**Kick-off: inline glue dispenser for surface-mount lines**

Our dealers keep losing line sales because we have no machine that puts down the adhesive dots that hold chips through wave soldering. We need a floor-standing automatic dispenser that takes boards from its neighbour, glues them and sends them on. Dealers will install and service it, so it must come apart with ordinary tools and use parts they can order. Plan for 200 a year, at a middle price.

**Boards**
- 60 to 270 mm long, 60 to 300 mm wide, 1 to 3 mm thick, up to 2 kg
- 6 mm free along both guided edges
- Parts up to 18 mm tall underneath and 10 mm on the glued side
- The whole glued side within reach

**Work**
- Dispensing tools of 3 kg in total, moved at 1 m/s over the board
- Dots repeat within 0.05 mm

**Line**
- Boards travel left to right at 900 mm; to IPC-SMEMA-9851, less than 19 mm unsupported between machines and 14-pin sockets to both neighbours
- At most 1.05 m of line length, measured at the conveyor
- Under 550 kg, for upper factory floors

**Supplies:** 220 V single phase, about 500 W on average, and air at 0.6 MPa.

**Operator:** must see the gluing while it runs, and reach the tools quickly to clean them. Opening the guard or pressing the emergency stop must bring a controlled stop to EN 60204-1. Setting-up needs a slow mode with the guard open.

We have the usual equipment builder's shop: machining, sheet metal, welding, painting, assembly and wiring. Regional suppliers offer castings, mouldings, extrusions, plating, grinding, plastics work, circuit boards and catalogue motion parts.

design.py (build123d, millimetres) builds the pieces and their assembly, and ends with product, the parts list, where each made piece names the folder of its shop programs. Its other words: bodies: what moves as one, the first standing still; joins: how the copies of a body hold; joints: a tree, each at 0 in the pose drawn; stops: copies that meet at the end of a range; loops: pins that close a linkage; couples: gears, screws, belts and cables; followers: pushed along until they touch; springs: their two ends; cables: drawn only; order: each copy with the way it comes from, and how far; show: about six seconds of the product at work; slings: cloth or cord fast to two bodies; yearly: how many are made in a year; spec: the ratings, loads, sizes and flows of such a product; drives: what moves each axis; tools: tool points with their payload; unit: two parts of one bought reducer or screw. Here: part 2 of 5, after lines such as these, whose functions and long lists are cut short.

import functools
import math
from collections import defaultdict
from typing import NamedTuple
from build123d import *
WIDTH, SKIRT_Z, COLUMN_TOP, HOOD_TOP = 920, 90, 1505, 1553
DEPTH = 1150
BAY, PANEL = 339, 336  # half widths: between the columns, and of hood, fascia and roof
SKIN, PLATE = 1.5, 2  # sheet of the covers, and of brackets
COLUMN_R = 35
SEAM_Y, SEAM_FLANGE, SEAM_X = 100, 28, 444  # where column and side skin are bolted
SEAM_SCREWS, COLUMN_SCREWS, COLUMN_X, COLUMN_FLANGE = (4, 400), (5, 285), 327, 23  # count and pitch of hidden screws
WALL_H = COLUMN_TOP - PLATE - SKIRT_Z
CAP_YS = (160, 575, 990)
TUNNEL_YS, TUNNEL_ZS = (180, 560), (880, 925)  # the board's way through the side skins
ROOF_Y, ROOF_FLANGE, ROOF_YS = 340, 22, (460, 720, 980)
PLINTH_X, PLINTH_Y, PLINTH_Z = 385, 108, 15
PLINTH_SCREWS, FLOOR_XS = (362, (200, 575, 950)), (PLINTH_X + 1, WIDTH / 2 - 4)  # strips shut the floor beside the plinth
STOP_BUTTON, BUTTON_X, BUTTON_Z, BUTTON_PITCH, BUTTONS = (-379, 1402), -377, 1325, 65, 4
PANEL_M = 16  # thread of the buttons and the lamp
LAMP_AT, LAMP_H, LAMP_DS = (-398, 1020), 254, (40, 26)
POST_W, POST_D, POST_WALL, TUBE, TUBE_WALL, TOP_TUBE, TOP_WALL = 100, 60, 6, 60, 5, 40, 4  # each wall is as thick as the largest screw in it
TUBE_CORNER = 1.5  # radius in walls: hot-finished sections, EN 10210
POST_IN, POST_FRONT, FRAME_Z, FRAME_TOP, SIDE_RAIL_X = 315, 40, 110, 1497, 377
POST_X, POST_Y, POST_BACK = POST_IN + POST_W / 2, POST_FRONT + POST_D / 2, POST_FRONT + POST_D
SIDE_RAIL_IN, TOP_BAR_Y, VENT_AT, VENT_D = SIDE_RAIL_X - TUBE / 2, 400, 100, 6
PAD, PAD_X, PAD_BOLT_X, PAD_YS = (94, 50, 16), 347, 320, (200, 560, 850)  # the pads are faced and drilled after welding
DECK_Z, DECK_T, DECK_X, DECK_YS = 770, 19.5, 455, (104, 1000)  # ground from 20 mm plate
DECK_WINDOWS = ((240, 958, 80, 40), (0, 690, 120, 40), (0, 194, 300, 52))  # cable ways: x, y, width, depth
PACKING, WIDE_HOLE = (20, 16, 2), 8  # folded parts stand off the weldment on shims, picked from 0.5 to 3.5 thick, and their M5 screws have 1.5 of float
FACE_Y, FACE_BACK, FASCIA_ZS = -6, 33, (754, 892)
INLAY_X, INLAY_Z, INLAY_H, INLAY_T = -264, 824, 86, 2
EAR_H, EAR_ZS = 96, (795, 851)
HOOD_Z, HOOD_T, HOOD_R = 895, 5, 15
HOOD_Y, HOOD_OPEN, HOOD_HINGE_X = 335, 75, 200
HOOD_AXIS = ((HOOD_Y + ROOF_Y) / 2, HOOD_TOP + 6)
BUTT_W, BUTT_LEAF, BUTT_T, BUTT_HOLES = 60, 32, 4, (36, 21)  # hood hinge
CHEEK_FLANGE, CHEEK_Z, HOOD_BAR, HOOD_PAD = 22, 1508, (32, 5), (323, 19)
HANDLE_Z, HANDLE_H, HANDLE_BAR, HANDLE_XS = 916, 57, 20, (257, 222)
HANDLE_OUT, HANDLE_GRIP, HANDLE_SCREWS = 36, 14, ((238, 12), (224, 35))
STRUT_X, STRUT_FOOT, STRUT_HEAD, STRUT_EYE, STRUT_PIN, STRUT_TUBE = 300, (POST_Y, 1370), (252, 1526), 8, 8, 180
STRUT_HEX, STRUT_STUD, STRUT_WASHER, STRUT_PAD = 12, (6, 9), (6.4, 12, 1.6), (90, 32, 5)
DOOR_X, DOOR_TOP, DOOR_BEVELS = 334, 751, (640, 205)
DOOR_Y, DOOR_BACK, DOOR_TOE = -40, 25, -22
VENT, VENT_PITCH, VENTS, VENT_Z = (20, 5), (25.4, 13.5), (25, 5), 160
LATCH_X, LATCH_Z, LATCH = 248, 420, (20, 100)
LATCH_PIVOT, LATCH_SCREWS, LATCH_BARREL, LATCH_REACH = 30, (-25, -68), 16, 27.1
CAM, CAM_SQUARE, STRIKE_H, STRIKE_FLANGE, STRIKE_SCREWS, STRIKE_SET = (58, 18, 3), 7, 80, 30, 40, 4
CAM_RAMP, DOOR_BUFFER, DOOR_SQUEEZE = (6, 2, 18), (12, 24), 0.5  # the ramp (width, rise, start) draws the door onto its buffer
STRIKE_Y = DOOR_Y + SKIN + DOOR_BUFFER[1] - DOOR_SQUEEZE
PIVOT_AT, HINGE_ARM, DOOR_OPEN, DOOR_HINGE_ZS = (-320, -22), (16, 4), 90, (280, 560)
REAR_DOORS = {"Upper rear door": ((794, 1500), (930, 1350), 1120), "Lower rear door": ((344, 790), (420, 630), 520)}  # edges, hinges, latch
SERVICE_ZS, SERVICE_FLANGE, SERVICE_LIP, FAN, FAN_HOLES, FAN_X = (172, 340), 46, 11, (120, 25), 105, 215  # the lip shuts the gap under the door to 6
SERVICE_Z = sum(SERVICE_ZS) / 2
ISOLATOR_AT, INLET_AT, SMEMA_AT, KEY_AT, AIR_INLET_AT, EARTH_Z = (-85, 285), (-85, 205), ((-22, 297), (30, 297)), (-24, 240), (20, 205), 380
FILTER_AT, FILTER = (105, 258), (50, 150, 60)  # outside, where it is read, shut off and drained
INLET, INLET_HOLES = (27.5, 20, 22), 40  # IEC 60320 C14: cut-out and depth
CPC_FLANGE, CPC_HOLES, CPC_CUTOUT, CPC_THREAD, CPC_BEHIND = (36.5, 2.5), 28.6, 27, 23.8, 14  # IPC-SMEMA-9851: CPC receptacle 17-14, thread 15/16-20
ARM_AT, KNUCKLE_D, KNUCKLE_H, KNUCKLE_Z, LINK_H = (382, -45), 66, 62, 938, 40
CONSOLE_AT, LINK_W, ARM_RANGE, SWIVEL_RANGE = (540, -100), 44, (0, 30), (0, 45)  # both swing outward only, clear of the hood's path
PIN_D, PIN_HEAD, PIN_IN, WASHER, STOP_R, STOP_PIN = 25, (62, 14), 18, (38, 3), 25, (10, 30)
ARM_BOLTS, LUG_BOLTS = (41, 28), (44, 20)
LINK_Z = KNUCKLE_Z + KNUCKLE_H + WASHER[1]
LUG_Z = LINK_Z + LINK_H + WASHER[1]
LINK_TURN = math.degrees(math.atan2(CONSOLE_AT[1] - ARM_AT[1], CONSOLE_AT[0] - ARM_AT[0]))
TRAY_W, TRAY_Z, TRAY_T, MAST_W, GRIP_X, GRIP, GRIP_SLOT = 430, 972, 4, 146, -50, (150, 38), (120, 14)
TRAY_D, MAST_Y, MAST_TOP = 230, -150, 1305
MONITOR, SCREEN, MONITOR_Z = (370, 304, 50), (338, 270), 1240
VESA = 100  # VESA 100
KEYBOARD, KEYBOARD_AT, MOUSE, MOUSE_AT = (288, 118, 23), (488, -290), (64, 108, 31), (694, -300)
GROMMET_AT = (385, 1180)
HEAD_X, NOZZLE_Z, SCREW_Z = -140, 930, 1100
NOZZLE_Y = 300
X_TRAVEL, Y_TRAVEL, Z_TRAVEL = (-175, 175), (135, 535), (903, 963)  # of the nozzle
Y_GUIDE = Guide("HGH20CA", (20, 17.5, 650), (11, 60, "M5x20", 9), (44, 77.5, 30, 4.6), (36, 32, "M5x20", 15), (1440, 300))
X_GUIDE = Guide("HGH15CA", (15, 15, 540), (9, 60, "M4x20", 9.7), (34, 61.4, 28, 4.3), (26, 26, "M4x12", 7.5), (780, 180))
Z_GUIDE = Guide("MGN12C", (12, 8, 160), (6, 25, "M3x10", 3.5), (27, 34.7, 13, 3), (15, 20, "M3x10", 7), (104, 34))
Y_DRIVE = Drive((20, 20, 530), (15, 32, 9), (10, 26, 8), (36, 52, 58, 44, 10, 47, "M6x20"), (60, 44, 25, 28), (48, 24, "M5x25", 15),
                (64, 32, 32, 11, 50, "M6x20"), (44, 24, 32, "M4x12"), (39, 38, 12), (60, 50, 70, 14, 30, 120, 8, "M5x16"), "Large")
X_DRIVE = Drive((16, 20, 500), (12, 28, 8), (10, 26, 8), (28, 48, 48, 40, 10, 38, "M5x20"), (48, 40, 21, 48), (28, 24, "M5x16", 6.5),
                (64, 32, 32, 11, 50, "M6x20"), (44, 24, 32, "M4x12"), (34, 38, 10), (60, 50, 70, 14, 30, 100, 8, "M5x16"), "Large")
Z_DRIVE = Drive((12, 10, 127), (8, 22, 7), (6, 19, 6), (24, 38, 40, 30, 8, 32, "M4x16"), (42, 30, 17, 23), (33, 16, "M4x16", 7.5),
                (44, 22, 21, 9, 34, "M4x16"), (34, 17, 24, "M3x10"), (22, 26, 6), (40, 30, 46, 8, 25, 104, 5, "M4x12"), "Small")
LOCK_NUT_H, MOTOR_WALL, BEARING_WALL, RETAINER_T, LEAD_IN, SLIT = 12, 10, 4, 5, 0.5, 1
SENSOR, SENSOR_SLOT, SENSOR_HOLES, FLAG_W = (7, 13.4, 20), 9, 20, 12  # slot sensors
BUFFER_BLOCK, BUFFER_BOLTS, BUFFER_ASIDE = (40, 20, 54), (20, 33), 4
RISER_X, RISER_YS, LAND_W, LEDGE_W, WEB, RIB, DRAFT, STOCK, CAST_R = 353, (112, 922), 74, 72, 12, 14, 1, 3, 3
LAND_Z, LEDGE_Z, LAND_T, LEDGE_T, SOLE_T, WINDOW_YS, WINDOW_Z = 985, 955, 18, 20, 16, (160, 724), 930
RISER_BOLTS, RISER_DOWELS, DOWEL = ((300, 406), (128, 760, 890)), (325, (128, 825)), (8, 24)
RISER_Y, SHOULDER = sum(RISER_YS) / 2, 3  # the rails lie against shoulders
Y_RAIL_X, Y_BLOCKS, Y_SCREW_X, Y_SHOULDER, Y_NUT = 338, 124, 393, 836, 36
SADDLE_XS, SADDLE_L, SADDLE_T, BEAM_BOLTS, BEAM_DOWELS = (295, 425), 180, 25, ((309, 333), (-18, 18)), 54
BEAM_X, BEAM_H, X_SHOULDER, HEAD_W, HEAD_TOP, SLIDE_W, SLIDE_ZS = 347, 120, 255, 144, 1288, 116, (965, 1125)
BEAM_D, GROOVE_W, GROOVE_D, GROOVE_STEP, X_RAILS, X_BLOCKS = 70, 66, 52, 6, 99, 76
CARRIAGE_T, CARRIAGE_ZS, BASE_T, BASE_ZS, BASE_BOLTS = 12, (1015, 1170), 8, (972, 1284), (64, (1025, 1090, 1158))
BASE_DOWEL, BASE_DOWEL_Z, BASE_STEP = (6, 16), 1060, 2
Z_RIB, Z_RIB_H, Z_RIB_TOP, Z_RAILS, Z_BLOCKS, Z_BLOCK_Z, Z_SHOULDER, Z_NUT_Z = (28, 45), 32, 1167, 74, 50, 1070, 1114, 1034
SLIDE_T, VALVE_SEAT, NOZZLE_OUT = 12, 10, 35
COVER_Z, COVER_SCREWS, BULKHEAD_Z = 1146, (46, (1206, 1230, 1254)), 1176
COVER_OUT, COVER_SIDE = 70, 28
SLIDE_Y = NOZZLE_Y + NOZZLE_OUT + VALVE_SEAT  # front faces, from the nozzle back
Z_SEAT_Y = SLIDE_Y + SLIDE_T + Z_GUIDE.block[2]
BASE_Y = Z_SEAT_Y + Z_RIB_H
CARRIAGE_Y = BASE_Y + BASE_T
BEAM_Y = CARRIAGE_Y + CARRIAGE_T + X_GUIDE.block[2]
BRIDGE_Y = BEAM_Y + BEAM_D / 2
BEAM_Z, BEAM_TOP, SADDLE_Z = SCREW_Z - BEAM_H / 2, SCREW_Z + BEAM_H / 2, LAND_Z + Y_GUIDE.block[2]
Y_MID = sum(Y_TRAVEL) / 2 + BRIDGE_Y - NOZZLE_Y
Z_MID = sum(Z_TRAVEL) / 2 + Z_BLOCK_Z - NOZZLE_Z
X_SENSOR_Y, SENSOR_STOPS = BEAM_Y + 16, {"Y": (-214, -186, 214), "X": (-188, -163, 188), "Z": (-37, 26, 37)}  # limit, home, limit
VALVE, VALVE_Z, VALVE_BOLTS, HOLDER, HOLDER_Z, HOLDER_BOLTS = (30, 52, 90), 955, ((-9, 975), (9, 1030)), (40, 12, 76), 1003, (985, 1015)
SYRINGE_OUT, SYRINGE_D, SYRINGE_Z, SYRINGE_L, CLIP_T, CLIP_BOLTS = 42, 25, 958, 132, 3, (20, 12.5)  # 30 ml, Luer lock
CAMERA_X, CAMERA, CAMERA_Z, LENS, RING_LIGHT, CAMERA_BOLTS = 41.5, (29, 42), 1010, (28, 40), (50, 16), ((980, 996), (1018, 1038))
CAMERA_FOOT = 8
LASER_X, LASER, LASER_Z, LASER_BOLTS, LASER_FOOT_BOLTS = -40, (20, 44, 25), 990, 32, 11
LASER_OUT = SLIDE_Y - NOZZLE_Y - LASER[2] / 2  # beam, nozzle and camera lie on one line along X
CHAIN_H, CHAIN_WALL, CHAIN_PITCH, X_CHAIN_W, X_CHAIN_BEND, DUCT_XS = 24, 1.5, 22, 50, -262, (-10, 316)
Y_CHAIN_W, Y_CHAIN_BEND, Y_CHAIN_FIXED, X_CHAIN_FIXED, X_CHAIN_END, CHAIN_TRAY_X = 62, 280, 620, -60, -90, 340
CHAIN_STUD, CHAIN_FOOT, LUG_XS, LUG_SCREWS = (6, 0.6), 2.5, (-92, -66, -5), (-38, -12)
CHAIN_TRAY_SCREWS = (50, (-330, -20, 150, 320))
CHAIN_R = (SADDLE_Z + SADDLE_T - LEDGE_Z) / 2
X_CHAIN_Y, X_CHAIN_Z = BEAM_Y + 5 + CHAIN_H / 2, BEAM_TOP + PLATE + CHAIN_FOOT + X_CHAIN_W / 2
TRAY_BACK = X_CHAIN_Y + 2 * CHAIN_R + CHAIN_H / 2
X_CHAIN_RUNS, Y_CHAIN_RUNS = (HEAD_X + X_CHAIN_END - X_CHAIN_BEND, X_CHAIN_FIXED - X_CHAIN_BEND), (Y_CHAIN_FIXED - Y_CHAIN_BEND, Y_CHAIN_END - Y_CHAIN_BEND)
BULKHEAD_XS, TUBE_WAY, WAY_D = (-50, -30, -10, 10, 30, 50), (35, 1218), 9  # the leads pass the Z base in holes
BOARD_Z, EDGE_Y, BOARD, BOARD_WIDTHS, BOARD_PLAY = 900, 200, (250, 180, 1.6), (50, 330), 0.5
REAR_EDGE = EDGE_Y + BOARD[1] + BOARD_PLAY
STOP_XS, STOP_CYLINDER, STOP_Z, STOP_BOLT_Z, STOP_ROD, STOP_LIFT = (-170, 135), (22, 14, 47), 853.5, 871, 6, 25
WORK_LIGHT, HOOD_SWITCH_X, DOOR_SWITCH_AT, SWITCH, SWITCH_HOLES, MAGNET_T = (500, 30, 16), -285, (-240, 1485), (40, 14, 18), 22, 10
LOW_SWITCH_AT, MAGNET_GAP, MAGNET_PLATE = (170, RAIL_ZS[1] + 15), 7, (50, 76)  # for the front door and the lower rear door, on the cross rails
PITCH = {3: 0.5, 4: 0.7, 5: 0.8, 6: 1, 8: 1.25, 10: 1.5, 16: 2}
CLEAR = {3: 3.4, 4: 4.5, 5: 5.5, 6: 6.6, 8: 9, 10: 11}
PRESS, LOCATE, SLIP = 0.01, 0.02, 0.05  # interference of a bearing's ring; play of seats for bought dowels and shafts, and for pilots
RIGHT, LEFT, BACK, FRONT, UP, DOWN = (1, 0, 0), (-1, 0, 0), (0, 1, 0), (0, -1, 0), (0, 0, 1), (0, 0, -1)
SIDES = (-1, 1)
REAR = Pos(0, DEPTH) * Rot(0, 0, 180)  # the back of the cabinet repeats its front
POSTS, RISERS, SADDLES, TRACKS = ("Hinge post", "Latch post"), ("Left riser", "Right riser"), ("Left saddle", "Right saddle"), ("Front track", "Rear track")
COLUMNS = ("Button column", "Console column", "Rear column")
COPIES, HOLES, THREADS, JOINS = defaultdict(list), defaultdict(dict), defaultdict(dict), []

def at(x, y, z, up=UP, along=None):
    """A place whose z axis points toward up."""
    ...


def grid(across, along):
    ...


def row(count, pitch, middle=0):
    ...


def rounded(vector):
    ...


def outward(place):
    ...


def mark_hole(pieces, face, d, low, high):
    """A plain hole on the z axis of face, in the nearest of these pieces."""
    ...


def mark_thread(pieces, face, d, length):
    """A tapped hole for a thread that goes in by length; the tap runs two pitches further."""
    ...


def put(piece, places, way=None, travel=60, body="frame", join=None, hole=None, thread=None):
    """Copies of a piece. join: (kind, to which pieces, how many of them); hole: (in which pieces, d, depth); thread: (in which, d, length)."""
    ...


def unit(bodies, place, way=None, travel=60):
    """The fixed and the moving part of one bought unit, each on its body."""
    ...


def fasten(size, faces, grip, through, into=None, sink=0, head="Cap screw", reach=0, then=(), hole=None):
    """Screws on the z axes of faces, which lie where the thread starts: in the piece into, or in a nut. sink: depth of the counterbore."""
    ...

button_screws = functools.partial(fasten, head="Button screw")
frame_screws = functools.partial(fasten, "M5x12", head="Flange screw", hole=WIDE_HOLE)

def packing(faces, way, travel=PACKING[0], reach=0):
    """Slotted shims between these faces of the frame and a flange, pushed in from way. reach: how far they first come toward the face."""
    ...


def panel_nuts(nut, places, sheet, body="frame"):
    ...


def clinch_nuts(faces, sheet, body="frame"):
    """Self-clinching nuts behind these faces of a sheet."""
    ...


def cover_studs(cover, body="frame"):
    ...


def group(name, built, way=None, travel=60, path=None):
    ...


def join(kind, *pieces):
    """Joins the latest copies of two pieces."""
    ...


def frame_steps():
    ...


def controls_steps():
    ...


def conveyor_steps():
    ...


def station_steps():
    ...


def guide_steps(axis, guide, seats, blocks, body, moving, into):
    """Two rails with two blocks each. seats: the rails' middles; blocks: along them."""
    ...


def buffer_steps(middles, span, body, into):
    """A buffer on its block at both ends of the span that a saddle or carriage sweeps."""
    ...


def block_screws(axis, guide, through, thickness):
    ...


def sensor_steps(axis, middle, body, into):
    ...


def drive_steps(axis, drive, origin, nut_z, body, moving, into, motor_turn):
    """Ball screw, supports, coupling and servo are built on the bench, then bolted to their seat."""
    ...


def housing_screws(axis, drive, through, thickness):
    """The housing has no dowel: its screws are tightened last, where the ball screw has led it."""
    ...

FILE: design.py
def head_steps():
    """The Z unit with its tools."""
    slide = lambda x, z, out=0: at(HEAD_X + x, SLIDE_Y - out, z, FRONT)
    flag, valve_top = at(HEAD_X + SLIDE_W / 2, SLIDE_Y + SLIDE_T / 2, Z_BLOCK_Z, RIGHT), VALVE_Z + VALVE[2]
    camera_back, optics = NOZZLE_Y + CAMERA[0] / 2, lambda z: at(HEAD_X + CAMERA_X, NOZZLE_Y, z)
    return [
        *put("Z base", Pos(HEAD_X, BASE_Y, BASE_ZS[0]), body="carriage"),
        *sensor_steps("Z", at(HEAD_X + (SLIDE_W + SKIN) / 2, BASE_Y, Z_MID, FRONT, UP), "carriage", "Z base"),
        *guide_steps("Z", Z_GUIDE, [at(HEAD_X + x, Z_SEAT_Y, Z_MID, FRONT, DOWN) for x in row(2, Z_RAILS)], [Z_MID - Z_BLOCK_Z + x for x in row(2, Z_BLOCKS)], "carriage", "slide", "Z base"),
        *drive_steps("Z", Z_DRIVE, at(HEAD_X, BASE_Y - Z_DRIVE.mount[1], Z_SHOULDER, UP, LEFT), Z_NUT_Z - Z_SHOULDER, "carriage", "slide", "Z base", 90),
        *put("Z slide", slide(0, sum(SLIDE_ZS) / 2), body="slide"),
        *block_screws("Z", Z_GUIDE, "Z slide", SLIDE_T),
        *housing_screws("Z", Z_DRIVE, "Z slide", SLIDE_T),
        *put("Z flag", flag, FRONT, body="slide"),
        *button_screws("M3x8", [flag * Pos(0, y) for y in row(2, FLAG_W)], SKIN, ["Z flag"], "Z slide"),
        *put("Valve holder", slide(0, HOLDER_Z), body="slide"),
        *fasten("M5x12", [slide(0, z) for z in HOLDER_BOLTS], 4.5, ["Valve holder"], "Z slide", VALVE_SEAT - 4.5),
        *put("Jet valve", Pos(HEAD_X, NOZZLE_Y, NOZZLE_Z), FRONT, body="slide"),
        *fasten("M4x60", [slide(x, z, VALVE_SEAT) for x, z in VALVE_BOLTS], VALVE[1], ["Jet valve"], "Valve holder"),
        *put("Syringe clip", Pos(HEAD_X, NOZZLE_Y - SYRINGE_OUT, valve_top), FRONT, body="slide"),
        *fasten("M3x8", [Pos(HEAD_X + x, NOZZLE_Y - CLIP_BOLTS[1], valve_top) for x in row(2, CLIP_BOLTS[0])], CLIP_T, ["Syringe clip"], "Jet valve"),
        *put("Syringe", Pos(HEAD_X, NOZZLE_Y - SYRINGE_OUT, SYRINGE_Z), travel=110, body="slide"),
        *group("camera", [
            *put("Camera bracket", slide(CAMERA_X, CAMERA_Z), body="slide"),
            *put("Camera", optics(CAMERA_Z), FRONT, body="slide"),
            *fasten("M3x12", [at(HEAD_X + CAMERA_X, camera_back, z, BACK) for z in CAMERA_BOLTS[1]], 8, ["Camera bracket"], "Camera", SLIDE_Y - camera_back - 8)], FRONT),
        *fasten("M4x16", [slide(CAMERA_X, z) for z in CAMERA_BOLTS[0]], CAMERA_FOOT, [], "Z slide"),
        *put("Lens", optics(CAMERA_Z), DOWN, 50, "slide"),
        *put("Ring light", optics(CAMERA_Z - LENS[1]), DOWN, 30, "slide"),
        *put("Laser bracket", slide(LASER_X, LASER_Z), body="slide"),
        *fasten("M4x16", [slide(LASER_X, z) for z in row(2, LASER_FOOT_BOLTS, LASER_Z)], 8, ["Laser bracket"], "Z slide", LASER_OUT - 8),
        *put("Height sensor", slide(LASER_X, LASER_Z, LASER_OUT), body="slide"),
        *fasten("M3x30", [slide(LASER_X, z, LASER_OUT) for z in row(2, LASER_BOLTS, LASER_Z)], LASER[2], ["Height sensor"], "Laser bracket"),
    ]


def cover_steps():
    cover = lambda x, z: at(HEAD_X + x, BASE_Y - COVER_OUT, z, FRONT)
    posts = [(s * COVER_SCREWS[0], z) for s in SIDES for z in COVER_SCREWS[1]]
    sockets = [cover(x, BULKHEAD_Z) * Pos(0, 0, SKIN) for x in BULKHEAD_XS]
    return [
        *put("Cover pillar", [at(HEAD_X + x, BASE_Y, z, FRONT) for x, z in posts], body="carriage", thread=("Z base", 4, 7)),
        *group("head cover", [
            *put("Head cover", cover(0, (COVER_Z + HEAD_TOP) / 2) * Pos(0, 0, SKIN), body="carriage"),
            *put("Bulkhead socket", sockets[:2] + sockets[4:], body="carriage", hole=("Head cover", 8.2, SKIN)),
            *put("Bulkhead union", sockets[2:4], body="carriage", hole=("Head cover", 8.2, SKIN)),
            *panel_nuts("Bulkhead nut", sockets, SKIN, "carriage")], FRONT, 80),
        *button_screws("M4x8", [cover(*p) for p in posts], SKIN, ["Head cover"], "Cover pillar"),
    ]


def bridge_steps():
    """The beam with its rails, dowelled to its saddles. The bridge is squared at the screws of the Y blocks, which are reached from above."""
    dowels = [at(s * sum(BEAM_BOLTS[0]) / 2, y, BEAM_Z, DOWN) for s in SIDES for y in row(2, BEAM_DOWELS, BRIDGE_Y)]
    flag = at(-SADDLE_XS[0], BRIDGE_Y, SADDLE_Z + SADDLE_T / 2, RIGHT)
    built = [
        *put("Beam", Pos(0, BEAM_Y, SCREW_Z), body="bridge"),
        *guide_steps("X", X_GUIDE, [at(0, BEAM_Y, z, FRONT, LEFT) for z in row(2, X_RAILS, SCREW_Z)], row(2, X_BLOCKS, -HEAD_X), "bridge", "carriage", "Beam"),
        *put("Dowel", [dowel * Pos(0, 0, -DOWEL[1] / 2) for dowel in dowels], travel=30, body="bridge", join=("press", "Beam")),
        *[step for s, saddle in zip(SIDES, SADDLES) for step in put(saddle, Pos(s * sum(SADDLE_XS) / 2, BRIDGE_Y, SADDLE_Z), DOWN, body="bridge")],
        *fasten("M8x30", [at(s * x, BRIDGE_Y + y, BEAM_Z, DOWN) for s in SIDES for x in BEAM_BOLTS[0] for y in BEAM_BOLTS[1]], 16, [SADDLES], "Beam", SADDLE_T - 16),
        *put("Y flag", flag, body="bridge"),
        *button_screws("M3x8", [flag * Pos(x, 0) for x in row(2, FLAG_W)], SKIN, ["Y flag"], SADDLES[0]),
    ]
    for dowel in dowels:
        mark_hole("Beam", dowel, DOWEL[0], -DOWEL[1] / 2 - 4, 0)
        mark_hole(SADDLES, dowel * Rot(180, 0, 0), DOWEL[0] + LOCATE, -SADDLE_T, 0)
    return built


def chain_screws(place):
    return [place * at(CHAIN_PITCH / 2, -CHAIN_H / 2, z, BACK) for z in row(2, 20)]


def chain_end_steps(axis, place, body, into):
    """The end bracket of a cable chain, screwed to its seat."""
    built = put(f"{axis} chain end", place, rounded(place.y_axis.direction), 40, body)
    return built + button_screws("M4x8" if axis == "X" else "M4x10", chain_screws(place), CHAIN_FOOT, [f"{axis} chain end"], into)


def carriage_steps():
    """The X drive, the carriage, its chain and the head."""
    x_flag = at(HEAD_X, CARRIAGE_Y + CARRIAGE_T / 2, CARRIAGE_ZS[0])
    lug, chain = Pos(HEAD_X, CARRIAGE_Y + CARRIAGE_T / 2, CARRIAGE_ZS[1]), Pos(X_CHAIN_BEND, X_CHAIN_Y + CHAIN_R, X_CHAIN_Z)
    fixed, moving = chain * Pos(X_CHAIN_RUNS[1], CHAIN_R) * Rot(180, 0, 0), chain * Pos(X_CHAIN_RUNS[0], -CHAIN_R)
    dowels = [at(HEAD_X + s * BASE_BOLTS[0], CARRIAGE_Y, BASE_DOWEL_Z, FRONT) for s in SIDES]
    built = [
        *drive_steps("X", X_DRIVE, at(X_SHOULDER, BEAM_Y + GROOVE_D - X_DRIVE.mount[1], SCREW_Z, RIGHT, UP), HEAD_X - X_DRIVE.housing[1] / 2 - X_SHOULDER, "bridge", "carriage", "Beam", 180),
        *buffer_steps([at(0, BEAM_Y, SCREW_Z + X_RAILS / 2 - BUFFER_ASIDE, FRONT, LEFT)], X_TRAVEL[1] - X_TRAVEL[0] + HEAD_W, "bridge", "Beam"),
        *sensor_steps("X", at(0, X_SENSOR_Y, BEAM_Z, DOWN), "bridge", "Beam"),
        *put("X carriage", at(HEAD_X, CARRIAGE_Y, SCREW_Z, FRONT), body="carriage"),
        *block_screws("X", X_GUIDE, "X carriage", CARRIAGE_T),
        *housing_screws("X", X_DRIVE, "X carriage", CARRIAGE_T),
        *put("X flag", x_flag, DOWN, 30, "carriage"),
        *button_screws("M3x8", [x_flag * Rot(180, 0, 0) * Pos(x, 0) for x in row(2, FLAG_W)], SKIN, ["X flag"], "X carriage"),
        *group("chain tray", put("Chain tray", Pos(0, BEAM_Y, BEAM_TOP), body="bridge") + clinch_nuts(chain_screws(fixed), "Chain tray", "bridge"), UP),
        *button_screws("M4x10", [Pos(x, BEAM_Y + CHAIN_TRAY_SCREWS[0], BEAM_TOP) for x in CHAIN_TRAY_SCREWS[1]], PLATE, ["Chain tray"], "Beam"),
        *put("Cable duct", at(sum(DUCT_XS) / 2, TRAY_BACK, X_CHAIN_Z, FRONT), UP, body="bridge", join=("glue", "Chain tray")),
        *chain_end_steps("X", fixed, "bridge", "Clinch nut"),
        *group("chain lug", [
            *put("Chain lug", lug, body="carriage"),
            *clinch_nuts(chain_screws(moving), "Chain lug", "carriage"),
            *chain_end_steps("X", moving, "carriage", "Clinch nut")], UP),
        *button_screws("M4x10", [lug * Pos(x, 0) for x in LUG_SCREWS], PLATE, ["Chain lug"], "X carriage"),
        *put("X chain", chain, LEFT, 30, "bridge", ("snap", "X chain end", 2)),
        *put("Small dowel", [dowel * Pos(0, 0, -BASE_DOWEL[1] / 2) for dowel in dowels], travel=20, body="carriage", join=("press", "X carriage")),
        *group("head", head_steps(), FRONT),
        *fasten("M5x16", [at(HEAD_X + s * BASE_BOLTS[0], CARRIAGE_Y, z, FRONT) for s in SIDES for z in BASE_BOLTS[1]], BASE_T, ["Z base"], "X carriage", reach=60),
        *cover_steps(),
    ]
    for dowel in dowels:
        mark_hole("X carriage", dowel, BASE_DOWEL[0], -CARRIAGE_T, 0)
        mark_hole("Z base", dowel, BASE_DOWEL[0] + LOCATE, 0, BASE_T)
    return built


def deck_steps():
    dowels = [Pos(s * RISER_DOWELS[0], y, DECK_Z - DOWEL[1] / 2) for s in SIDES for y in RISER_DOWELS[1]]
    chain = at(Y_SCREW_X, Y_CHAIN_BEND, LEDGE_Z + CHAIN_H / 2 + CHAIN_R, RIGHT)
    built = put("Deck", Pos(0, sum(DECK_YS) / 2, DECK_Z)) + conveyor_steps() + station_steps() + put("Dowel", dowels, join=("press", "Deck"))
    for s, riser in zip(SIDES, RISERS):
        built += put(riser, Pos(s * RISER_X, RISER_Y, DECK_Z), travel=180)
    for dowel in dowels:
        mark_hole("Deck", dowel, DOWEL[0], -DECK_T, DECK_T)
    for dowel in dowels[::2]:
        mark_hole(RISERS, dowel, DOWEL[0] + LOCATE, 0, DOWEL[1] + SOLE_T)
    return [
        *built,
        *fasten("M10x35", [at(s * x, y, DECK_Z, DOWN) for s in SIDES for x in RISER_BOLTS[0] for y in RISER_BOLTS[1]], DECK_T, ["Deck"], RISERS),
        *guide_steps("Y", Y_GUIDE, [at(s * Y_RAIL_X, Y_MID, LAND_Z, UP, BACK) for s in SIDES], [BRIDGE_Y - Y_MID + x for x in row(2, Y_BLOCKS)], "frame", "bridge", RISERS),
        *buffer_steps([at(s * (Y_RAIL_X - BUFFER_ASIDE), Y_MID, LAND_Z, UP, BACK) for s in SIDES], Y_TRAVEL[1] - Y_TRAVEL[0] + SADDLE_L, "frame", RISERS),
        *drive_steps("Y", Y_DRIVE, at(-Y_SCREW_X, Y_SHOULDER, LEDGE_Z + Y_DRIVE.mount[1], BACK, LEFT), BRIDGE_Y + Y_NUT - Y_SHOULDER, "frame", "bridge", RISERS[0], 90),
        *sensor_steps("Y", at(-SADDLE_XS[0] + SKIN / 2, Y_MID, LAND_Z, UP, BACK), "frame", RISERS[0]),
        *group("bridge", bridge_steps(), UP, 120),
        *block_screws("Y", Y_GUIDE, SADDLES, SADDLE_T),
        *housing_screws("Y", Y_DRIVE, SADDLES[0], SADDLE_T),
        *carriage_steps(),
        *chain_end_steps("Y", chain * Pos(Y_CHAIN_RUNS[0], -CHAIN_R), "frame", RISERS[1]),
        *chain_end_steps("Y", chain * Pos(Y_CHAIN_RUNS[1], CHAIN_R), "bridge", SADDLES[1]),
        *put("Y chain", chain, FRONT, 30, join=("snap", "Y chain end", 2)),
    ]


def wall_steps(s):
    """Two columns, a skin, a cap and a floor strip are bolted together, and slid over the posts from the side."""
    hand, away = ("Left", "Right")[s > 0], (s, 0, 0)
    mid_z, cap_z = SKIRT_Z + WALL_H / 2, SKIRT_Z + WALL_H
    seams = [at(s * SEAM_X, y, z, way) for y, way in ((SEAM_Y - SKIN, BACK), (DEPTH - SEAM_Y + SKIN, FRONT)) for z in row(*SEAM_SCREWS, mid_z)]
    built = [
        *put(f"{hand} skin", at(s * WIDTH / 2, DEPTH / 2, mid_z, away, (0, s, 0))),
        *cover_studs(f"{hand} skin"),
        *put(COLUMNS[s > 0], Pos(s * BAY, 0, mid_z), FRONT),
        *put("Rear column", Pos(s * BAY, DEPTH, mid_z) * (Rot(180, 0, 0) if s > 0 else Rot(0, 0, 180)), BACK),
        *button_screws("M5x12", seams, 2 * SKIN, [f"{hand} skin", COLUMNS]),
        *put(f"{hand} cap", Pos(s * BAY, DEPTH / 2, cap_z)),
        *button_screws("M5x12", [Pos(s * SEAM_X, y, cap_z - SKIN) for y in CAP_YS], SKIN + PLATE, [f"{hand} cap", f"{hand} skin"]),
        *put("Floor strip", at(s * sum(FLOOR_XS) / 2, DEPTH / 2, SKIRT_Z + SKIN, UP, away), (-s, 0, 0)),
        *button_screws("M5x12", [at(s * SEAM_X, y, SKIRT_Z + SKIN + PLATE, DOWN) for y in CAP_YS], SKIN + PLATE, [f"{hand} skin", "Floor strip"]),
    ]
    if s < 0:
        buttons = [at(BUTTON_X, 0, BUTTON_Z - k * BUTTON_PITCH, FRONT) for k in range(BUTTONS)]
        stop, lamp = at(STOP_BUTTON[0], 0, STOP_BUTTON[1], FRONT), Pos(*LAMP_AT, COLUMN_TOP)
        built += put("Push button", buttons, hole=(COLUMNS[0], PANEL_M + 0.2, SKIN)) + put("Stop button", stop, hole=(COLUMNS[0], PANEL_M + 0.2, SKIN))
        built += put("Signal lamp", lamp, hole=("Left cap", PANEL_M + 0.2, PLATE))
        built += panel_nuts("Panel nut", [*buttons, stop], SKIN) + panel_nuts("Panel nut", lamp, PLATE)
    else:
        built += put("Grommet", at(GROMMET_AT[0], 0, GROMMET_AT[1], FRONT), hole=(COLUMNS[1], 20, SKIN), join=("snap", COLUMNS[1]))
    front, rear = ([at(s * COLUMN_X, y, z, way) for z in row(*COLUMN_SCREWS, mid_z)] for y, way in ((POST_FRONT, FRONT), (DEPTH - POST_FRONT, BACK)))
    return [
        *group(f"{hand.lower()} wall", built, away, 170),
        *frame_screws(front, SKIN, [COLUMNS], POSTS),
        *packing(rear, (-s, 0, 0)),
        *frame_screws(rear, SKIN + PACKING[2], [COLUMNS], POSTS),
    ]


def door_steps(door, end, middle, hinge_zs, latch_z, extra=lambda body: []):
    """A door with weld-on concealed hinges and a quarter-turn latch, and its strike on the other post."""
    body, out = door.lower(), outward(end * at(0, 0, 0, FRONT))
    latch, strike = end * at(LATCH_X, DOOR_Y, latch_z + LATCH_PIVOT, FRONT), end * Pos(POST_IN, POST_Y, latch_z + LATCH_PIVOT + (STRIKE_H - CAM[1]) / 2)
    spindle = latch * Pos(0, 0, -LATCH_REACH) * Rot(180, 0, 0)
    buffer = strike * at(10 - STRIKE_FLANGE, STRIKE_Y - POST_Y, STRIKE_H / 4, FRONT)
    built = put(door, end * middle, body=body) + cover_studs(door, body) + extra(body)
    for z in hinge_zs:
        built += unit({"Door hinge": "frame", "Door hinge leaf": body}, end * Pos(*PIVOT_AT, z), [-v for v in out], 80) + join("weld", "Door hinge leaf", door)
    built += unit({"Latch": body, "Latch lever": f"{body} latch"}, latch)
    mark_hole(door, latch, LATCH_BARREL + 0.4, -SKIN, 0)
    built += button_screws("M4x6", [latch * Pos(0, y) * Rot(180, 0, 0) for y in LATCH_SCREWS], SKIN, [door], "Latch")
    built += put("Latch cam", spindle, travel=20, body=f"{body} latch") + button_screws("M5x10", spindle * Pos(0, 0, CAM[2] - 0.2), 0.2, [], "Latch lever")
    order = [
        *group(f"{body} strike", put("Strike", strike) + clinch_nuts(buffer, "Strike") + put("Door buffer", buffer), out, 140),
        *button_screws("M5x10", [strike * at(0, 0, z, LEFT) for z in row(2, STRIKE_SCREWS)], PLATE, [], POSTS, reach=50),
        *group(body, built, path=[[0, 0, -CAM[1] - 2], rounded(Vector(out) * 140)]),
    ]
    for z in hinge_zs:
        way_out = [Vector(out) * (POST_Y - (DOOR_BACK + POST_FRONT) / 2), (0, 0, FRAME_TOP - 120 - z)]
        order += fasten("M5x10", [end * at(-POST_IN, POST_Y, z + dz, RIGHT) for dz in row(2, 32)], 3, ["Door hinge"], POSTS, reach=20, then=way_out)
    return order


def door_cheeks(body):
    return [step for s, cheek in zip(SIDES, ("Hinge cheek", "Latch cheek")) for step in put(cheek, at(s * (DOOR_X - SKIN / 2), 0, SKIRT_Z, RIGHT), (s, 0, 0), body=body, join=("weld", "Front door"))]


def door_magnet(body):
    under = REAR_DOORS["Upper rear door"][0][1] - SKIN
    return put("Switch magnet", at(DOOR_SWITCH_AT[0], DEPTH - DOOR_BACK + SWITCH[1] / 2, under, DOWN), body=body, join=("glue", "Upper rear door"))


def low_door_magnet(door, end, top):
    """A plate under the door's top flange holds the magnet level with the switch on the cross rail."""
    (x, z), y = LOW_SWITCH_AT, POST_FRONT - SWITCH[2] - MAGNET_GAP - MAGNET_T
    built = put("Magnet plate", end * at(x, y, top - SKIN, BACK), DOWN, body=door.lower(), join=("weld", door))
    return built + put("Switch magnet", end * at(x, y, z, BACK), body=door.lower(), join=("glue", "Magnet plate"))

def service_steps():
    outside = lambda x, z: at(x, DEPTH - POST_FRONT, z, BACK)
    fans = [at(s * FAN_X, DEPTH - POST_FRONT - SKIN, SERVICE_Z, FRONT) for s in SIDES]
    sockets, air, mains, isolator = [outside(*p) for p in SMEMA_AT], outside(*AIR_INLET_AT), outside(*INLET_AT), outside(*ISOLATOR_AT)
    key, air_filter = outside(*KEY_AT), outside(*FILTER_AT) * Rot(0, 0, 180)
    built = [
        *put("Service panel", outside(0, SERVICE_Z)),
        *cover_studs("Service panel"),
        *put("Fan", fans),
        *button_screws("M4x35", [fan * p * at(0, 0, FAN[1], DOWN) for fan in fans for p in grid(FAN_HOLES, FAN_HOLES)], SKIN + FAN[1], ["Service panel", "Fan"]),
        *put("Isolator", isolator, hole=("Service panel", 34.5, SKIN)),
        *button_screws("M4x8", [isolator * p * Rot(180, 0, 0) for p in grid(48, 48)], SKIN, ["Service panel"], "Isolator"),
        *put("SMEMA socket", sockets, hole=("Service panel", CPC_CUTOUT, SKIN)),
        *button_screws("M3x10", [socket * p * Pos(0, 0, -SKIN) for socket in sockets for p in grid(CPC_HOLES, CPC_HOLES)], SKIN + CPC_FLANGE[1], ["SMEMA socket", "Service panel"], reach=15),
        *put("Key switch", key, hole=("Service panel", PANEL_M + 0.2, SKIN)),
        *put("Air inlet", air, hole=("Service panel", PANEL_M + 0.2, SKIN)),
        *panel_nuts("Panel nut", [key, air], SKIN),
        *put("Filter regulator", air_filter),
        *button_screws("M4x10", [air_filter * Pos(x, 0, -SKIN) for x in row(2, FILTER[0] + 16)], SKIN + 3, ["Filter regulator", "Service panel"], reach=50),
        *put("Mains inlet", mains),
        *button_screws("M3x10", [mains * Pos(x, 0, -SKIN) for x in row(2, INLET_HOLES)], SKIN + 3, ["Mains inlet", "Service panel"]),
    ]
    faces = [at(s * POST_IN, DEPTH - POST_Y, SERVICE_Z + z, (-s, 0, 0)) for s in SIDES for z in row(2, 136)]
    return group("service panel", built, BACK, 120) + packing(faces, BACK) + frame_screws(faces, SKIN + PACKING[2], ["Service panel"], POSTS, reach=12, then=[(0, 0, 240)])


def fascia_steps():
    middle, top = sum(FASCIA_ZS) / 2, FASCIA_ZS[1]
    switch = Pos(HOOD_SWITCH_X, FACE_BACK - SWITCH[1] / 2 - 5, top)
    built = [
        *put("Fascia", at(0, FACE_Y, middle, FRONT)),
        *put("Fascia ear", [at(s * (POST_IN - PACKING[2] - PLATE / 2), FACE_Y + SKIN, middle, RIGHT) for s in SIDES], BACK, join=("weld", "Fascia")),
        *put("Inlay", at(0, FACE_Y, INLAY_Z, FRONT), join=("glue", "Fascia")),
        *put("Rubber pad", [at(s * HOOD_PAD[0], HOOD_PAD[1], top, DOWN) for s in SIDES], UP, join=("glue", "Fascia")),
        *put("Hood switch", switch),
        *button_screws("M4x8", [switch * Pos(x, 0) * Rot(180, 0, 0) for x in row(2, SWITCH_HOLES)], SKIN, ["Fascia"], "Hood switch"),
    ]
    faces = [at(s * POST_IN, POST_Y, z, (-s, 0, 0)) for s in SIDES for z in EAR_ZS]
    return group("fascia", built, FRONT, 120) + packing(faces, BACK) + frame_screws(faces, PLATE + PACKING[2], ["Fascia ear"], POSTS)


def swung(point, degrees):
    """Where a point (y, z) of the hood lies when it is open so far."""
    y, z, a = point[0] - HOOD_AXIS[0], point[1] - HOOD_AXIS[1], math.radians(degrees)
    return HOOD_AXIS[0] + y * math.cos(a) + z * math.sin(a), HOOD_AXIS[1] - y * math.sin(a) + z * math.cos(a)


STRUT_L = math.dist(STRUT_FOOT, STRUT_HEAD)
STRUT_STROKE = math.dist(STRUT_FOOT, swung(STRUT_HEAD, HOOD_OPEN)) - STRUT_L
STRUT_WAY = (0, (STRUT_HEAD[0] - STRUT_FOOT[0]) / STRUT_L, (STRUT_HEAD[1] - STRUT_FOOT[1]) / STRUT_L)
STRUTS = dict(zip(SIDES, ("left strut", "right strut")))


def hood_steps():
    inner, cheeks, cheek_in = HOOD_TOP - HOOD_T, ("Left hood cheek", "Right hood cheek"), PANEL - PLATE
    pad_in = cheek_in - STRUT_PAD[2]
    leaf = lambda way, z: [Pos(s * HOOD_HINGE_X + x, HOOD_AXIS[0] + way * BUTT_HOLES[1], z) for s in SIDES for x in row(2, BUTT_HOLES[0])]
    built = put("Hood bar", Pos(0, HOOD_AXIS[0] - BUTT_HOLES[1], inner - HOOD_BAR[1]), body="hood")
    for s, cheek in zip(SIDES, cheeks):
        built += put(cheek, Pos(s * PANEL, FACE_Y + HOOD_T, inner), (s, 0, 0), body="hood", join=("weld", "Hood bar"))
        built += put("Strut pad", at(s * cheek_in, *STRUT_HEAD, (-s, 0, 0)), travel=20, body="hood", join=("weld", cheek))
    built += put("Hood pane", Pos(0, FACE_Y, HOOD_TOP), (0, -0.707, 0.707), body="hood", join=("glue", cheeks, 2))  # acrylic foam tape
    built += put("Handle", at(0, FACE_Y, HANDLE_Z, FRONT), body="hood")
    built += button_screws("M5x16", [at(s * x, FACE_Y, HANDLE_Z + z, BACK) for s in SIDES for x, z in HANDLE_SCREWS], HOOD_T, ["Hood pane"], "Handle")
    built += put("Switch magnet", at(HOOD_SWITCH_X, FACE_Y + HOOD_T, HOOD_Z + 9, BACK), body="hood", join=("glue", "Hood pane"))
    clip = lambda s, point, body: put("Strut clip", at(s * (STRUT_X - STRUT_EYE / 2 - 0.2), *point, (-s, 0, 0), FRONT), BACK, 20, body)
    feet = [at(s * POST_IN, *STRUT_FOOT, (-s, 0, 0)) for s in SIDES]
    order = put("Washer M6", feet) + put("Post strut pin", [foot * Pos(0, 0, STRUT_WASHER[2]) for foot in feet])
    for foot in feet:
        mark_thread(POSTS, foot, *STRUT_STUD)
    for s, strut in STRUTS.items():
        order += unit({"Hood hinge": "frame", "Hood hinge leaf": "hood"}, Pos(s * HOOD_HINGE_X, *HOOD_AXIS))
        order += group(strut, [
            *unit({"Strut rod": f"{strut} rod", "Strut tube": strut}, at(s * STRUT_X, *STRUT_FOOT, STRUT_WAY, RIGHT)),
            *put("Hood strut pin", at(s * pad_in, *STRUT_HEAD, (-s, 0, 0)), (s, 0, 0), 20, "hood"),
            *clip(s, STRUT_HEAD, "hood")], (-s, 0, 0)) + clip(s, STRUT_FOOT, "frame")
    order += button_screws("M5x12", leaf(1, HOOD_TOP - SKIN), SKIN + BUTT_T, ["Hood hinge", "Roof"], reach=50) + group("hood", built, FRONT, 380)
    order += button_screws("M5x16", leaf(-1, inner), HOOD_T + BUTT_T, ["Hood hinge leaf", "Hood pane"], "Hood bar")
    return order + button_screws("M5x16", [at(s * pad_in, *STRUT_HEAD, (s, 0, 0)) for s in SIDES], PLATE + STRUT_PAD[2], [cheeks, "Strut pad"], "Hood strut pin")


def pivot_steps(face, turning):
    """A friction pivot: the pin passes the knuckle between two acetal washers and is drawn into the link. face: the link's, z toward the knuckle."""
    far = WASHER[1] + KNUCKLE_H
    return [
        *put("Friction washer", face * Pos(0, 0, far), body=turning),
        *put("Pivot pin", face * Pos(0, 0, far + WASHER[1]), travel=100, body=turning),
        *fasten("M8x25", face * Pos(0, 0, -PIN_IN) * Rot(180, 0, 0), LINK_H - PIN_IN - 9, ["Console link"], "Pivot pin", 9),
    ]


def console_steps():
    middle, mast_back = KNUCKLE_Z + KNUCKLE_H / 2, MAST_Y + TRAY_T
    bolts = [at(ARM_AT[0], POST_FRONT, middle, FRONT) * p for p in grid(*ARM_BOLTS)]
    low, high = at(*ARM_AT, LINK_Z, DOWN), Pos(*CONSOLE_AT, LINK_Z + LINK_H)
    lug = at(*CONSOLE_AT, LUG_Z, DOWN)
    console = [
        *put("Console tray", Pos(CONSOLE_AT[0], MAST_Y, TRAY_Z), body="console"),
        *put("Console lug", lug, BACK, body="console"),
        *put("Stop dowel", lug * Pos(0, STOP_R, -STOP_PIN[1] / 2), body="console", join=("glue", "Console lug")),  # retaining compound
        *button_screws("M6x16", [at(CONSOLE_AT[0] + x, mast_back, LUG_Z + KNUCKLE_H / 2 + LUG_BOLTS[1], FRONT) for x in row(2, LUG_BOLTS[0])], TRAY_T, ["Console tray"], "Console lug"),
        *put("Monitor", screen := at(CONSOLE_AT[0], MAST_Y, MONITOR_Z, FRONT), body="console"),
        *button_screws("M4x10", [screen * p * Rot(180, 0, 0) for p in grid(VESA, VESA)], TRAY_T, ["Console tray"], "Monitor"),
    ]
    return [
        *put("Console bracket", bracket := Pos(*ARM_AT, KNUCKLE_Z + KNUCKLE_H), FRONT),
        *fasten("M6x65", bolts, 59, ["Console bracket"], "Latch post", POST_FRONT - ARM_AT[1] + KNUCKLE_D / 2 - 59),
        *put("Stop dowel", bracket * Pos(0, STOP_R, -STOP_PIN[1] / 2), join=("glue", "Console bracket")),
        *put("Friction washer", low, UP, body="console arm"),
        *put("Console link", Pos(*ARM_AT, LINK_Z) * Rot(0, 0, LINK_TURN), body="console arm"),
        *pivot_steps(low, "console arm"),
        *put("Friction washer", high, body="console arm"),
        *group("console", console, path=[[0, 0, 15], [0, -200, 0]]),
        *pivot_steps(high, "console arm"),
        *put("Keyboard", Pos(*KEYBOARD_AT, TRAY_Z), body="console", join=("rests", "Console tray")),
        *put("Mouse", Pos(*MOUSE_AT, TRAY_Z), body="console", join=("rests", "Console tray")),
    ]


def rear_door_steps():
    upper, lower = ((door, REAR, at(0, DOOR_Y, sum(zs) / 2, FRONT), hinges, latch) for door, (zs, hinges, latch) in REAR_DOORS.items())
    return door_steps(*upper, door_magnet) + door_steps(*lower, lambda body: low_door_magnet("Lower rear door", REAR, REAR_DOORS["Lower rear door"][0][1]))


ORDER = [
    *frame_steps(),
    *controls_steps(),
    *group("deck", deck_steps(), path=[[0, 0, 20], [950, 0, 0]]),
    *fasten("M10x30", [at(s * PAD_BOLT_X, y, DECK_Z - DECK_T, DOWN) for s in SIDES for y in PAD_YS], PAD[2], ["Deck pad"], "Deck", reach=70),
    *put("Roof", Pos(0, ROOF_Y, HOOD_TOP)),
    *button_screws("M4x8", [Pos(s * (PANEL + ROOF_FLANGE / 2 - 1), y, FRAME_TOP) for s in SIDES for y in ROOF_YS], SKIN, ["Roof"], "Top side rail"),
    *wall_steps(-1),
    *wall_steps(1),
    *service_steps(),
    *rear_door_steps(),
    *door_steps("Front door", Location(), Pos(0, 0, SKIRT_Z), DOOR_HINGE_ZS, LATCH_Z, lambda body: door_cheeks(body) + low_door_magnet("Front door", Location(), DOOR_TOP)),
    *fascia_steps(),
    *hood_steps(),
    *console_steps(),
    *put("Workpiece", Pos(STOP_XS[1] - STOP_ROD / 2 - BOARD[0] / 2, (EDGE_Y + REAR_EDGE) / 2, BOARD_Z), LEFT, 650, "workpiece"),
]


# ---------------------------------------------------------------------------------------------------------------------
# Features that many pieces share. They work on the part that is being built.

CUT = Mode.SUBTRACT


def block(xs, ys, zs, mode=Mode.ADD):
    with Locations((min(xs), min(ys), min(zs))):
        Box(abs(xs[1] - xs[0]), abs(ys[1] - ys[0]), abs(zs[1] - zs[0]), align=Align.MIN, mode=mode)


def about(size, middle=0):
    return middle - size / 2, middle + size / 2


def barrel(d, zs, place=Location(), mode=Mode.ADD):
    with Locations(place * Pos(0, 0, sum(zs) / 2)):
        Cylinder(d / 2, abs(zs[1] - zs[0]), mode=mode)


def hexagon(flats, zs, mode=Mode.ADD):
    with BuildSketch(Plane.XY.offset(min(zs))) as outline:
        RegularPolygon(flats / 2, 6, major_radius=False)
    extrude(outline.sketch, amount=abs(zs[1] - zs[0]), mode=mode)


def slab(w, h, zs, r=0, middle=(0, 0), mode=Mode.ADD):
    with BuildSketch(Plane.XY.offset(min(zs))) as outline:
        with Locations(middle):
            RectangleRounded(w, h, r) if r else Rectangle(w, h)
    extrude(outline.sketch, amount=abs(zs[1] - zs[0]), mode=mode)


def spun(*corners, place=Location(), mode=Mode.ADD):
    """Revolves the outline (diameter, z), ... about the z axis of place."""
    section = Face(Wire.make_polygon([(d / 2, 0, z) for d, z in corners]))
    add(place * Solid.revolve(section, 360, Axis.Z), mode=mode)


def seat(d, depth, place=Location()):
    """A flat-bottomed bore with a lead-in chamfer, into -z of place."""
    spun((0, 0), (d + 2 * LEAD_IN, 0), (d, -LEAD_IN), (d, -depth), (0, -depth), place=place, mode=CUT)


def outline_of(corners, plane=Plane.XY):
    """A sketch through corners (u, v) or (u, v, radius)."""
    with BuildSketch(plane) as outline:
        Polygon(*(c[:2] for c in corners), align=None)
        for u, v, r in (c for c in corners if len(c) == 3):
            fillet(outline.vertices().sort_by_distance((u, v, 0))[0], r)
    return outline.sketch


def bent(points, t, plane):
    """Section of bent sheet. The points run along one face, with the metal on their left; a third number is an inner radius other than t."""
    ways = [(Vector(*b[:2]) - Vector(*a[:2])).normalized() for a, b in zip(points, points[1:])]
    lefts = [Vector(-w.Y, w.X) for w in ways]
    near, far = [], []
    for k, point in enumerate(points):
        before, after = lefts[max(k - 1, 0)], lefts[min(k, len(lefts) - 1)]
        other = Vector(*point[:2]) + (before + after) * (t / (1 + before.dot(after)))
        r = point[2] if len(point) == 3 else t
        radii = [()] * 2 if k in (0, len(lefts)) else [(r + t,), (r,)][::1 if before.cross(after).Z > 0 else -1]
        near.append((*point[:2], *radii[0]))
        far.append((other.X, other.Y, *radii[1]))
    return outline_of(near + far[::-1], plane)


def stretch(section, way, span):
    """Extrudes a sketch along way, from span[0] to span[1]."""
    extrude(Pos(Vector(way) * span[0]) * section, amount=span[1] - span[0], dir=way)


def pan(w, h, depth, lower_flange=True):
    """A panel with its face on z = 0 and its edges folded to -z; the corners have reliefs and close to 0.2."""
    short, gap = 4 * SKIN + 1, 2 * SKIN + 0.4
    stretch(bent([(w / 2, -depth), (w / 2, 0), (-w / 2, 0), (-w / 2, -depth)], SKIN, Plane.XZ), BACK, about(h - short))
    stretch(bent([(h / 2, -depth), (h / 2, 0), (-h / 2, 0), (-h / 2, -depth)][:3 + lower_flange], SKIN, Plane.YZ), RIGHT, about(w - short))
    for s in SIDES:
        block(about(SKIN, s * (w - SKIN) / 2), about(h - gap), (-depth, -2 * SKIN - 0.5))
        if s > 0 or lower_flange:
            block(about(w - gap), about(SKIN, s * (h - SKIN) / 2), (-depth, -2 * SKIN - 0.5))


def tap_drill(d):
    return round(d - PITCH[d] + 0.001, 1)


def screw_holes(builder, piece):
    """The clearance holes, counterbores and tapped holes that the layout marks in this piece. A tapped hole that would nearly break out goes through."""
    holes = [own * Pos(0, 0, low) * Solid.make_cylinder(d / 2, high - low) for own, d, low, high in HOLES[piece].values()]
    for own, d, depth in THREADS[piece].values():
        core, drilled = tap_drill(d) / 2, depth + 2 * PITCH[d]
        tip = drilled + core * math.tan(math.radians(20))
        if builder.part.is_inside((own * Pos(0, 0, -tip - 1.5)).position):
            section = [(0, 0), (d / 2, 0), (d / 2, -depth), (core, -depth), (core, -drilled), (0, -tip)]
            holes.append(own * Solid.revolve(Face(Wire.make_polygon([(r, 0, z) for r, z in section])), 360, Axis.Z))
        else:
            holes.append(own * Pos(0, 0, -tip - 1.5) * Solid.make_cylinder(d / 2, tip + 1.5))
    if holes:
        add(holes, mode=CUT)


# ---------------------------------------------------------------------------------------------------------------------
# Frame

def frame_tube(piece, w, h, wall, way, span, vent=None):
    with BuildPart() as tube:
        with BuildSketch({RIGHT: Plane.YZ, BACK: Plane.XZ, UP: Plane.XY}[way], mode=Mode.PRIVATE) as section:
            RectangleRounded(w, h, TUBE_CORNER * wall)
            RectangleRounded(w - 2 * wall, h - 2 * wall, (TUBE_CORNER - 1) * wall, mode=CUT)
        stretch(section.sketch, way, span)
        if vent:
            barrel(VENT_D, (-h / 2, 0), Pos(Vector(way) * vent), CUT)  # lets the air out in welding
        screw_holes(tube, piece)
    return tube.part


def make_hinge_post():
    return frame_tube("Hinge post", POST_W, POST_D, POST_WALL, UP, (0, FRAME_TOP - FRAME_Z))


def make_latch_post():
    return frame_tube("Latch post", POST_W, POST_D, POST_WALL, UP, (0, FRAME_TOP - FRAME_Z))


def make_cross_rail():
    return frame_tube("Cross rail", TUBE, TUBE, TUBE_WALL, RIGHT, about(2 * POST_IN), vent=VENT_AT)


def make_side_rail():
    return frame_tube("Side rail", TUBE, TUBE, TUBE_WALL, BACK, about(DEPTH - 2 * POST_BACK), vent=VENT_AT)


def make_top_side_rail():
    return frame_tube("Top side rail", TOP_TUBE, TOP_TUBE, TOP_WALL, BACK, about(DEPTH - 2 * POST_BACK), vent=VENT_AT)


def make_top_cross_rail():
    return frame_tube("Top cross rail", TOP_TUBE, TOP_TUBE, TOP_WALL, RIGHT, about(2 * POST_IN), vent=VENT_AT)


def plain_plate(piece, w, h, zs, r=0, middle=(0, 0)):
    with BuildPart() as plate:
        slab(w, h, zs, r, middle)
        screw_holes(plate, piece)
    return plate.part


def make_foot_plate():
    return plain_plate("Foot plate", POST_W, POST_D, (0, PAD[2]), TUBE_CORNER * POST_WALL)


def make_deck_pad():
    return plain_plate("Deck pad", PAD[0], PAD[1] - 10, (0, PAD[2]), 5)


def make_deck():
    with BuildPart() as deck:
        with BuildSketch():
            RectangleRounded(2 * DECK_X, DECK_YS[1] - DECK_YS[0], 10)
            for x, y, w, d in DECK_WINDOWS:
                with Locations((x, y - sum(DECK_YS) / 2)):
                    RectangleRounded(w, d, 8, mode=CUT)
        extrude(amount=-DECK_T)
        screw_holes(deck, "Deck")
    return deck.part


def make_packing_shim():
    length, w, t = PACKING
    with BuildPart() as shim:
        with BuildSketch():
            with Locations((1, 0)):
                RectangleRounded(length, w, 1)
            with Locations((-length / 2, 0)):
                SlotCenterToCenter(length, CLEAR[5] + 0.5, mode=CUT)
        extrude(amount=t)
    return shim.part


# Covers

def make_plinth():
    with BuildPart() as plinth:
        pan(2 * PLINTH_X, DEPTH - 2 * PLINTH_Y, FRAME_Z - PLINTH_Z)
        screw_holes(plinth, "Plinth")
    return plinth.part


def make_floor_strip():
    return plain_plate("Floor strip", FLOOR_XS[1] - FLOOR_XS[0], DEPTH - 2 * PLINTH_Y, (0, PLATE), 3)


def column(piece, s):
    w, flange = WIDTH / 2 - BAY, POST_FRONT - SKIN - PACKING[2] * (piece == "Rear column")
    with BuildPart() as part:
        section = bent([(-COLUMN_FLANGE, flange), (0, flange), (0, 0), (w, 0, COLUMN_R - SKIN), (w, SEAM_Y), (w - SEAM_FLANGE, SEAM_Y)], SKIN, Plane.XY)
        stretch(section if s > 0 else section.mirror(Plane.YZ), UP, about(WALL_H))
        if piece == "Console column":  # the console's bracket passes through to the post
            block(about(KNUCKLE_D + 1, ARM_AT[0] - BAY), (0, SKIN), about(KNUCKLE_H + 1, KNUCKLE_Z + KNUCKLE_H / 2 - SKIRT_Z - WALL_H / 2), CUT)
        screw_holes(part, piece)
    return part.part


def make_button_column():
    return column("Button column", -1)


def make_console_column():
    return column("Console column", 1)


def make_rear_column():
    return column("Rear column", 1)


def side_skin(piece, s):
    with BuildPart() as skin:
        pan(DEPTH - 2 * SEAM_Y, WALL_H, SEAM_FLANGE)
        middle = (s * (sum(TUNNEL_YS) - DEPTH) / 2, sum(TUNNEL_ZS) / 2 - SKIRT_Z - WALL_H / 2)
        slab(TUNNEL_YS[1] - TUNNEL_YS[0], TUNNEL_ZS[1] - TUNNEL_ZS[0], (-SKIN, 0), 8, middle, CUT)
        screw_holes(skin, piece)
    return skin.part


def make_left_skin():
    return side_skin("Left skin", -1)


def make_right_skin():
    return side_skin("Right skin", 1)


def cap(piece, s):
    w, end = s * (WIDTH / 2 - BAY), DEPTH / 2
    with BuildPart() as part:
        stretch(outline_of([(0, -end, 2 * SKIN), (w, -end, COLUMN_R), (w, end, COLUMN_R), (0, end, 2 * SKIN)]), UP, (0, PLATE))
        screw_holes(part, piece)
    return part.part


def make_left_cap():
    return cap("Left cap", -1)


def make_right_cap():
    return cap("Right cap", 1)


def make_roof():
    length, foot, skirt, out, relief = DEPTH - ROOF_Y, FRAME_TOP + SKIN - HOOD_TOP, COLUMN_TOP - HOOD_TOP, PANEL + ROOF_FLANGE, 2 * SKIN + 0.5
    with BuildPart() as roof:
        stretch(bent([(out, foot), (PANEL, foot), (PANEL, 0), (-PANEL, 0), (-PANEL, foot), (-out, foot)], SKIN, Plane.XZ), BACK, (relief, length - relief))
        stretch(bent([(length, skirt), (length, 0), (0, 0), (0, -25)], SKIN, Plane.YZ), RIGHT, about(2 * (PANEL - relief)))
        block(about(2 * out), (length - POST_FRONT - 3, length), (foot - SKIN, skirt), CUT)  # clears the rear columns
        screw_holes(roof, "Roof")
    return roof.part


def make_fascia():
    with BuildPart() as fascia:
        pan(2 * PANEL, FASCIA_ZS[1] - FASCIA_ZS[0], FACE_BACK - FACE_Y)
        screw_holes(fascia, "Fascia")
    return fascia.part


def make_fascia_ear():
    length = POST_Y + 20 - FACE_Y - SKIN
    with BuildPart() as ear:
        stretch(outline_of([(0, -EAR_H / 2), (length, -EAR_H / 2, 6), (length, EAR_H / 2, 6), (0, EAR_H / 2)]), UP, about(PLATE))
        screw_holes(ear, "Fascia ear")
    return ear.part


def make_inlay():
    with BuildPart() as inlay:
        with BuildSketch():
            with BuildLine():
                round_x, end, half = INLAY_X + INLAY_H / 2, PANEL - SKIN, INLAY_H / 2
                Polyline((round_x, -half), (end, -half), (end, half), (round_x, half))
                ThreePointArc((round_x, half), (INLAY_X, 0), (round_x, -half))
            make_face()
        extrude(amount=INLAY_T, dir=UP)
    return inlay.part


DOOR_SECTION = [(y, z - SKIRT_Z) for y, z in ((DOOR_BACK, DOOR_TOP), (FACE_Y, DOOR_TOP), (DOOR_Y, DOOR_BEVELS[0]), (DOOR_Y, DOOR_BEVELS[1]), (DOOR_TOE, SKIRT_Z), (DOOR_BACK, SKIRT_Z))]
HINGE_SLOT = HINGE_ARM[1] + 2  # its end meets the hinge's arm when the door is open


def make_front_door():
    slope = (Vector(0, *DOOR_SECTION[3]) - Vector(0, *DOOR_SECTION[4])).normalized()
    field = Plane(Vector(0, DOOR_TOE, 0) + slope * ((VENT_Z - SKIRT_Z) / slope.Z), x_dir=RIGHT, z_dir=Vector(RIGHT).cross(slope))
    with BuildPart() as door:
        stretch(bent(DOOR_SECTION, SKIN, Plane.YZ), RIGHT, about(2 * (DOOR_X - SKIN)))
        with BuildSketch(field):
            with GridLocations(*VENT_PITCH, *VENTS):
                SlotOverall(*VENT)
        extrude(amount=2 * SKIN, both=True, mode=CUT)
        screw_holes(door, "Front door")
    return door.part


def door_cheek(hinge_zs):
    with BuildPart() as cheek:
        stretch(outline_of([DOOR_SECTION[0], *((*corner, 2 * SKIN) for corner in DOOR_SECTION[1:-1]), DOOR_SECTION[-1]]), UP, about(SKIN))
        for z in hinge_zs:
            block((PIVOT_AT[1] - HINGE_ARM[0] / 2, DOOR_BACK), about(HINGE_SLOT, z - SKIRT_Z), about(SKIN), CUT)
    return cheek.part


def make_hinge_cheek():
    return door_cheek(DOOR_HINGE_ZS)


def make_latch_cheek():
    return door_cheek(())


def rear_door(piece):
    (low, high), hinge_zs, _ = REAR_DOORS[piece]
    with BuildPart() as door:
        pan(2 * DOOR_X, high - low, DOOR_BACK - DOOR_Y)
        for z in hinge_zs:
            block((-DOOR_X, -DOOR_X + SKIN), about(HINGE_SLOT, z - (low + high) / 2), (DOOR_Y - DOOR_BACK, DOOR_Y - PIVOT_AT[1] + HINGE_ARM[0] / 2), CUT)
        screw_holes(door, piece)
    return door.part


def make_lower_rear_door():
    return rear_door("Lower rear door")


def make_upper_rear_door():
    return rear_door("Upper rear door")


def make_magnet_plate():
    w, length = MAGNET_PLATE
    return plain_plate("Magnet plate", w, length, (-PLATE, 0), 3, (0, length / 2))


def make_strike():
    with BuildPart() as strike:
        stretch(bent([(-STRIKE_FLANGE, STRIKE_Y - POST_Y), (0, STRIKE_Y - POST_Y), (0, 20)], PLATE, Plane.XY), UP, about(STRIKE_H))
        with BuildSketch(Plane.YZ):
            with GridLocations(0, STRIKE_SCREWS, 1, 2):
                SlotCenterToCenter(STRIKE_SET, CLEAR[5])  # sets the door flush
        extrude(amount=-PLATE, mode=CUT)
        screw_holes(strike, "Strike")
    return strike.part


def make_latch_cam():
    (length, w, t), (ramp, rise, start) = CAM, CAM_RAMP
    with BuildPart() as cam:
        with BuildSketch():
            with Locations(((length - w / 2) / 2, 0)):
                SlotOverall(length + w / 2, w)
            Rectangle(CAM_SQUARE + 0.2, CAM_SQUARE + 0.2, mode=CUT)
        extrude(amount=t)
        extrude(outline_of([(-w / 2, 0), (ramp - w / 2, 0), (-w / 2, rise)], Plane.YZ.offset(start)), amount=length, dir=RIGHT, mode=CUT)
    return cam.part


def channel(w, span, flange, t):
    stretch(bent([(w / 2, -flange), (w / 2, 0), (-w / 2, 0), (-w / 2, -flange)], t, Plane.XZ), BACK, span)


def make_service_panel():
    w, (top, bottom), relief = 2 * (POST_IN - PACKING[2]), about(SERVICE_ZS[1] - SERVICE_ZS[0]), 2 * SKIN + 0.5
    with BuildPart() as panel:
        channel(w, (top + relief, bottom), SERVICE_FLANGE, SKIN)
        stretch(bent([(0, 0), (top + SKIN, 0), (top + SKIN, SERVICE_LIP)], SKIN, Plane.YZ), RIGHT, about(w - 2 * relief))
        with BuildSketch():
            with Locations(*((s * FAN_X, 0) for s in SIDES)):
                with GridLocations(VENT[0] + 3, VENT[1] + 3, 4, 11):  # finger-proof slots over the fans
                    SlotOverall(*VENT)
            with Locations((INLET_AT[0], SERVICE_Z - INLET_AT[1])):
                RectangleRounded(INLET[0], INLET[1], 2)  # IEC 60320 C14
        extrude(amount=-SKIN, mode=CUT)
        screw_holes(panel, "Service panel")
    return panel.part
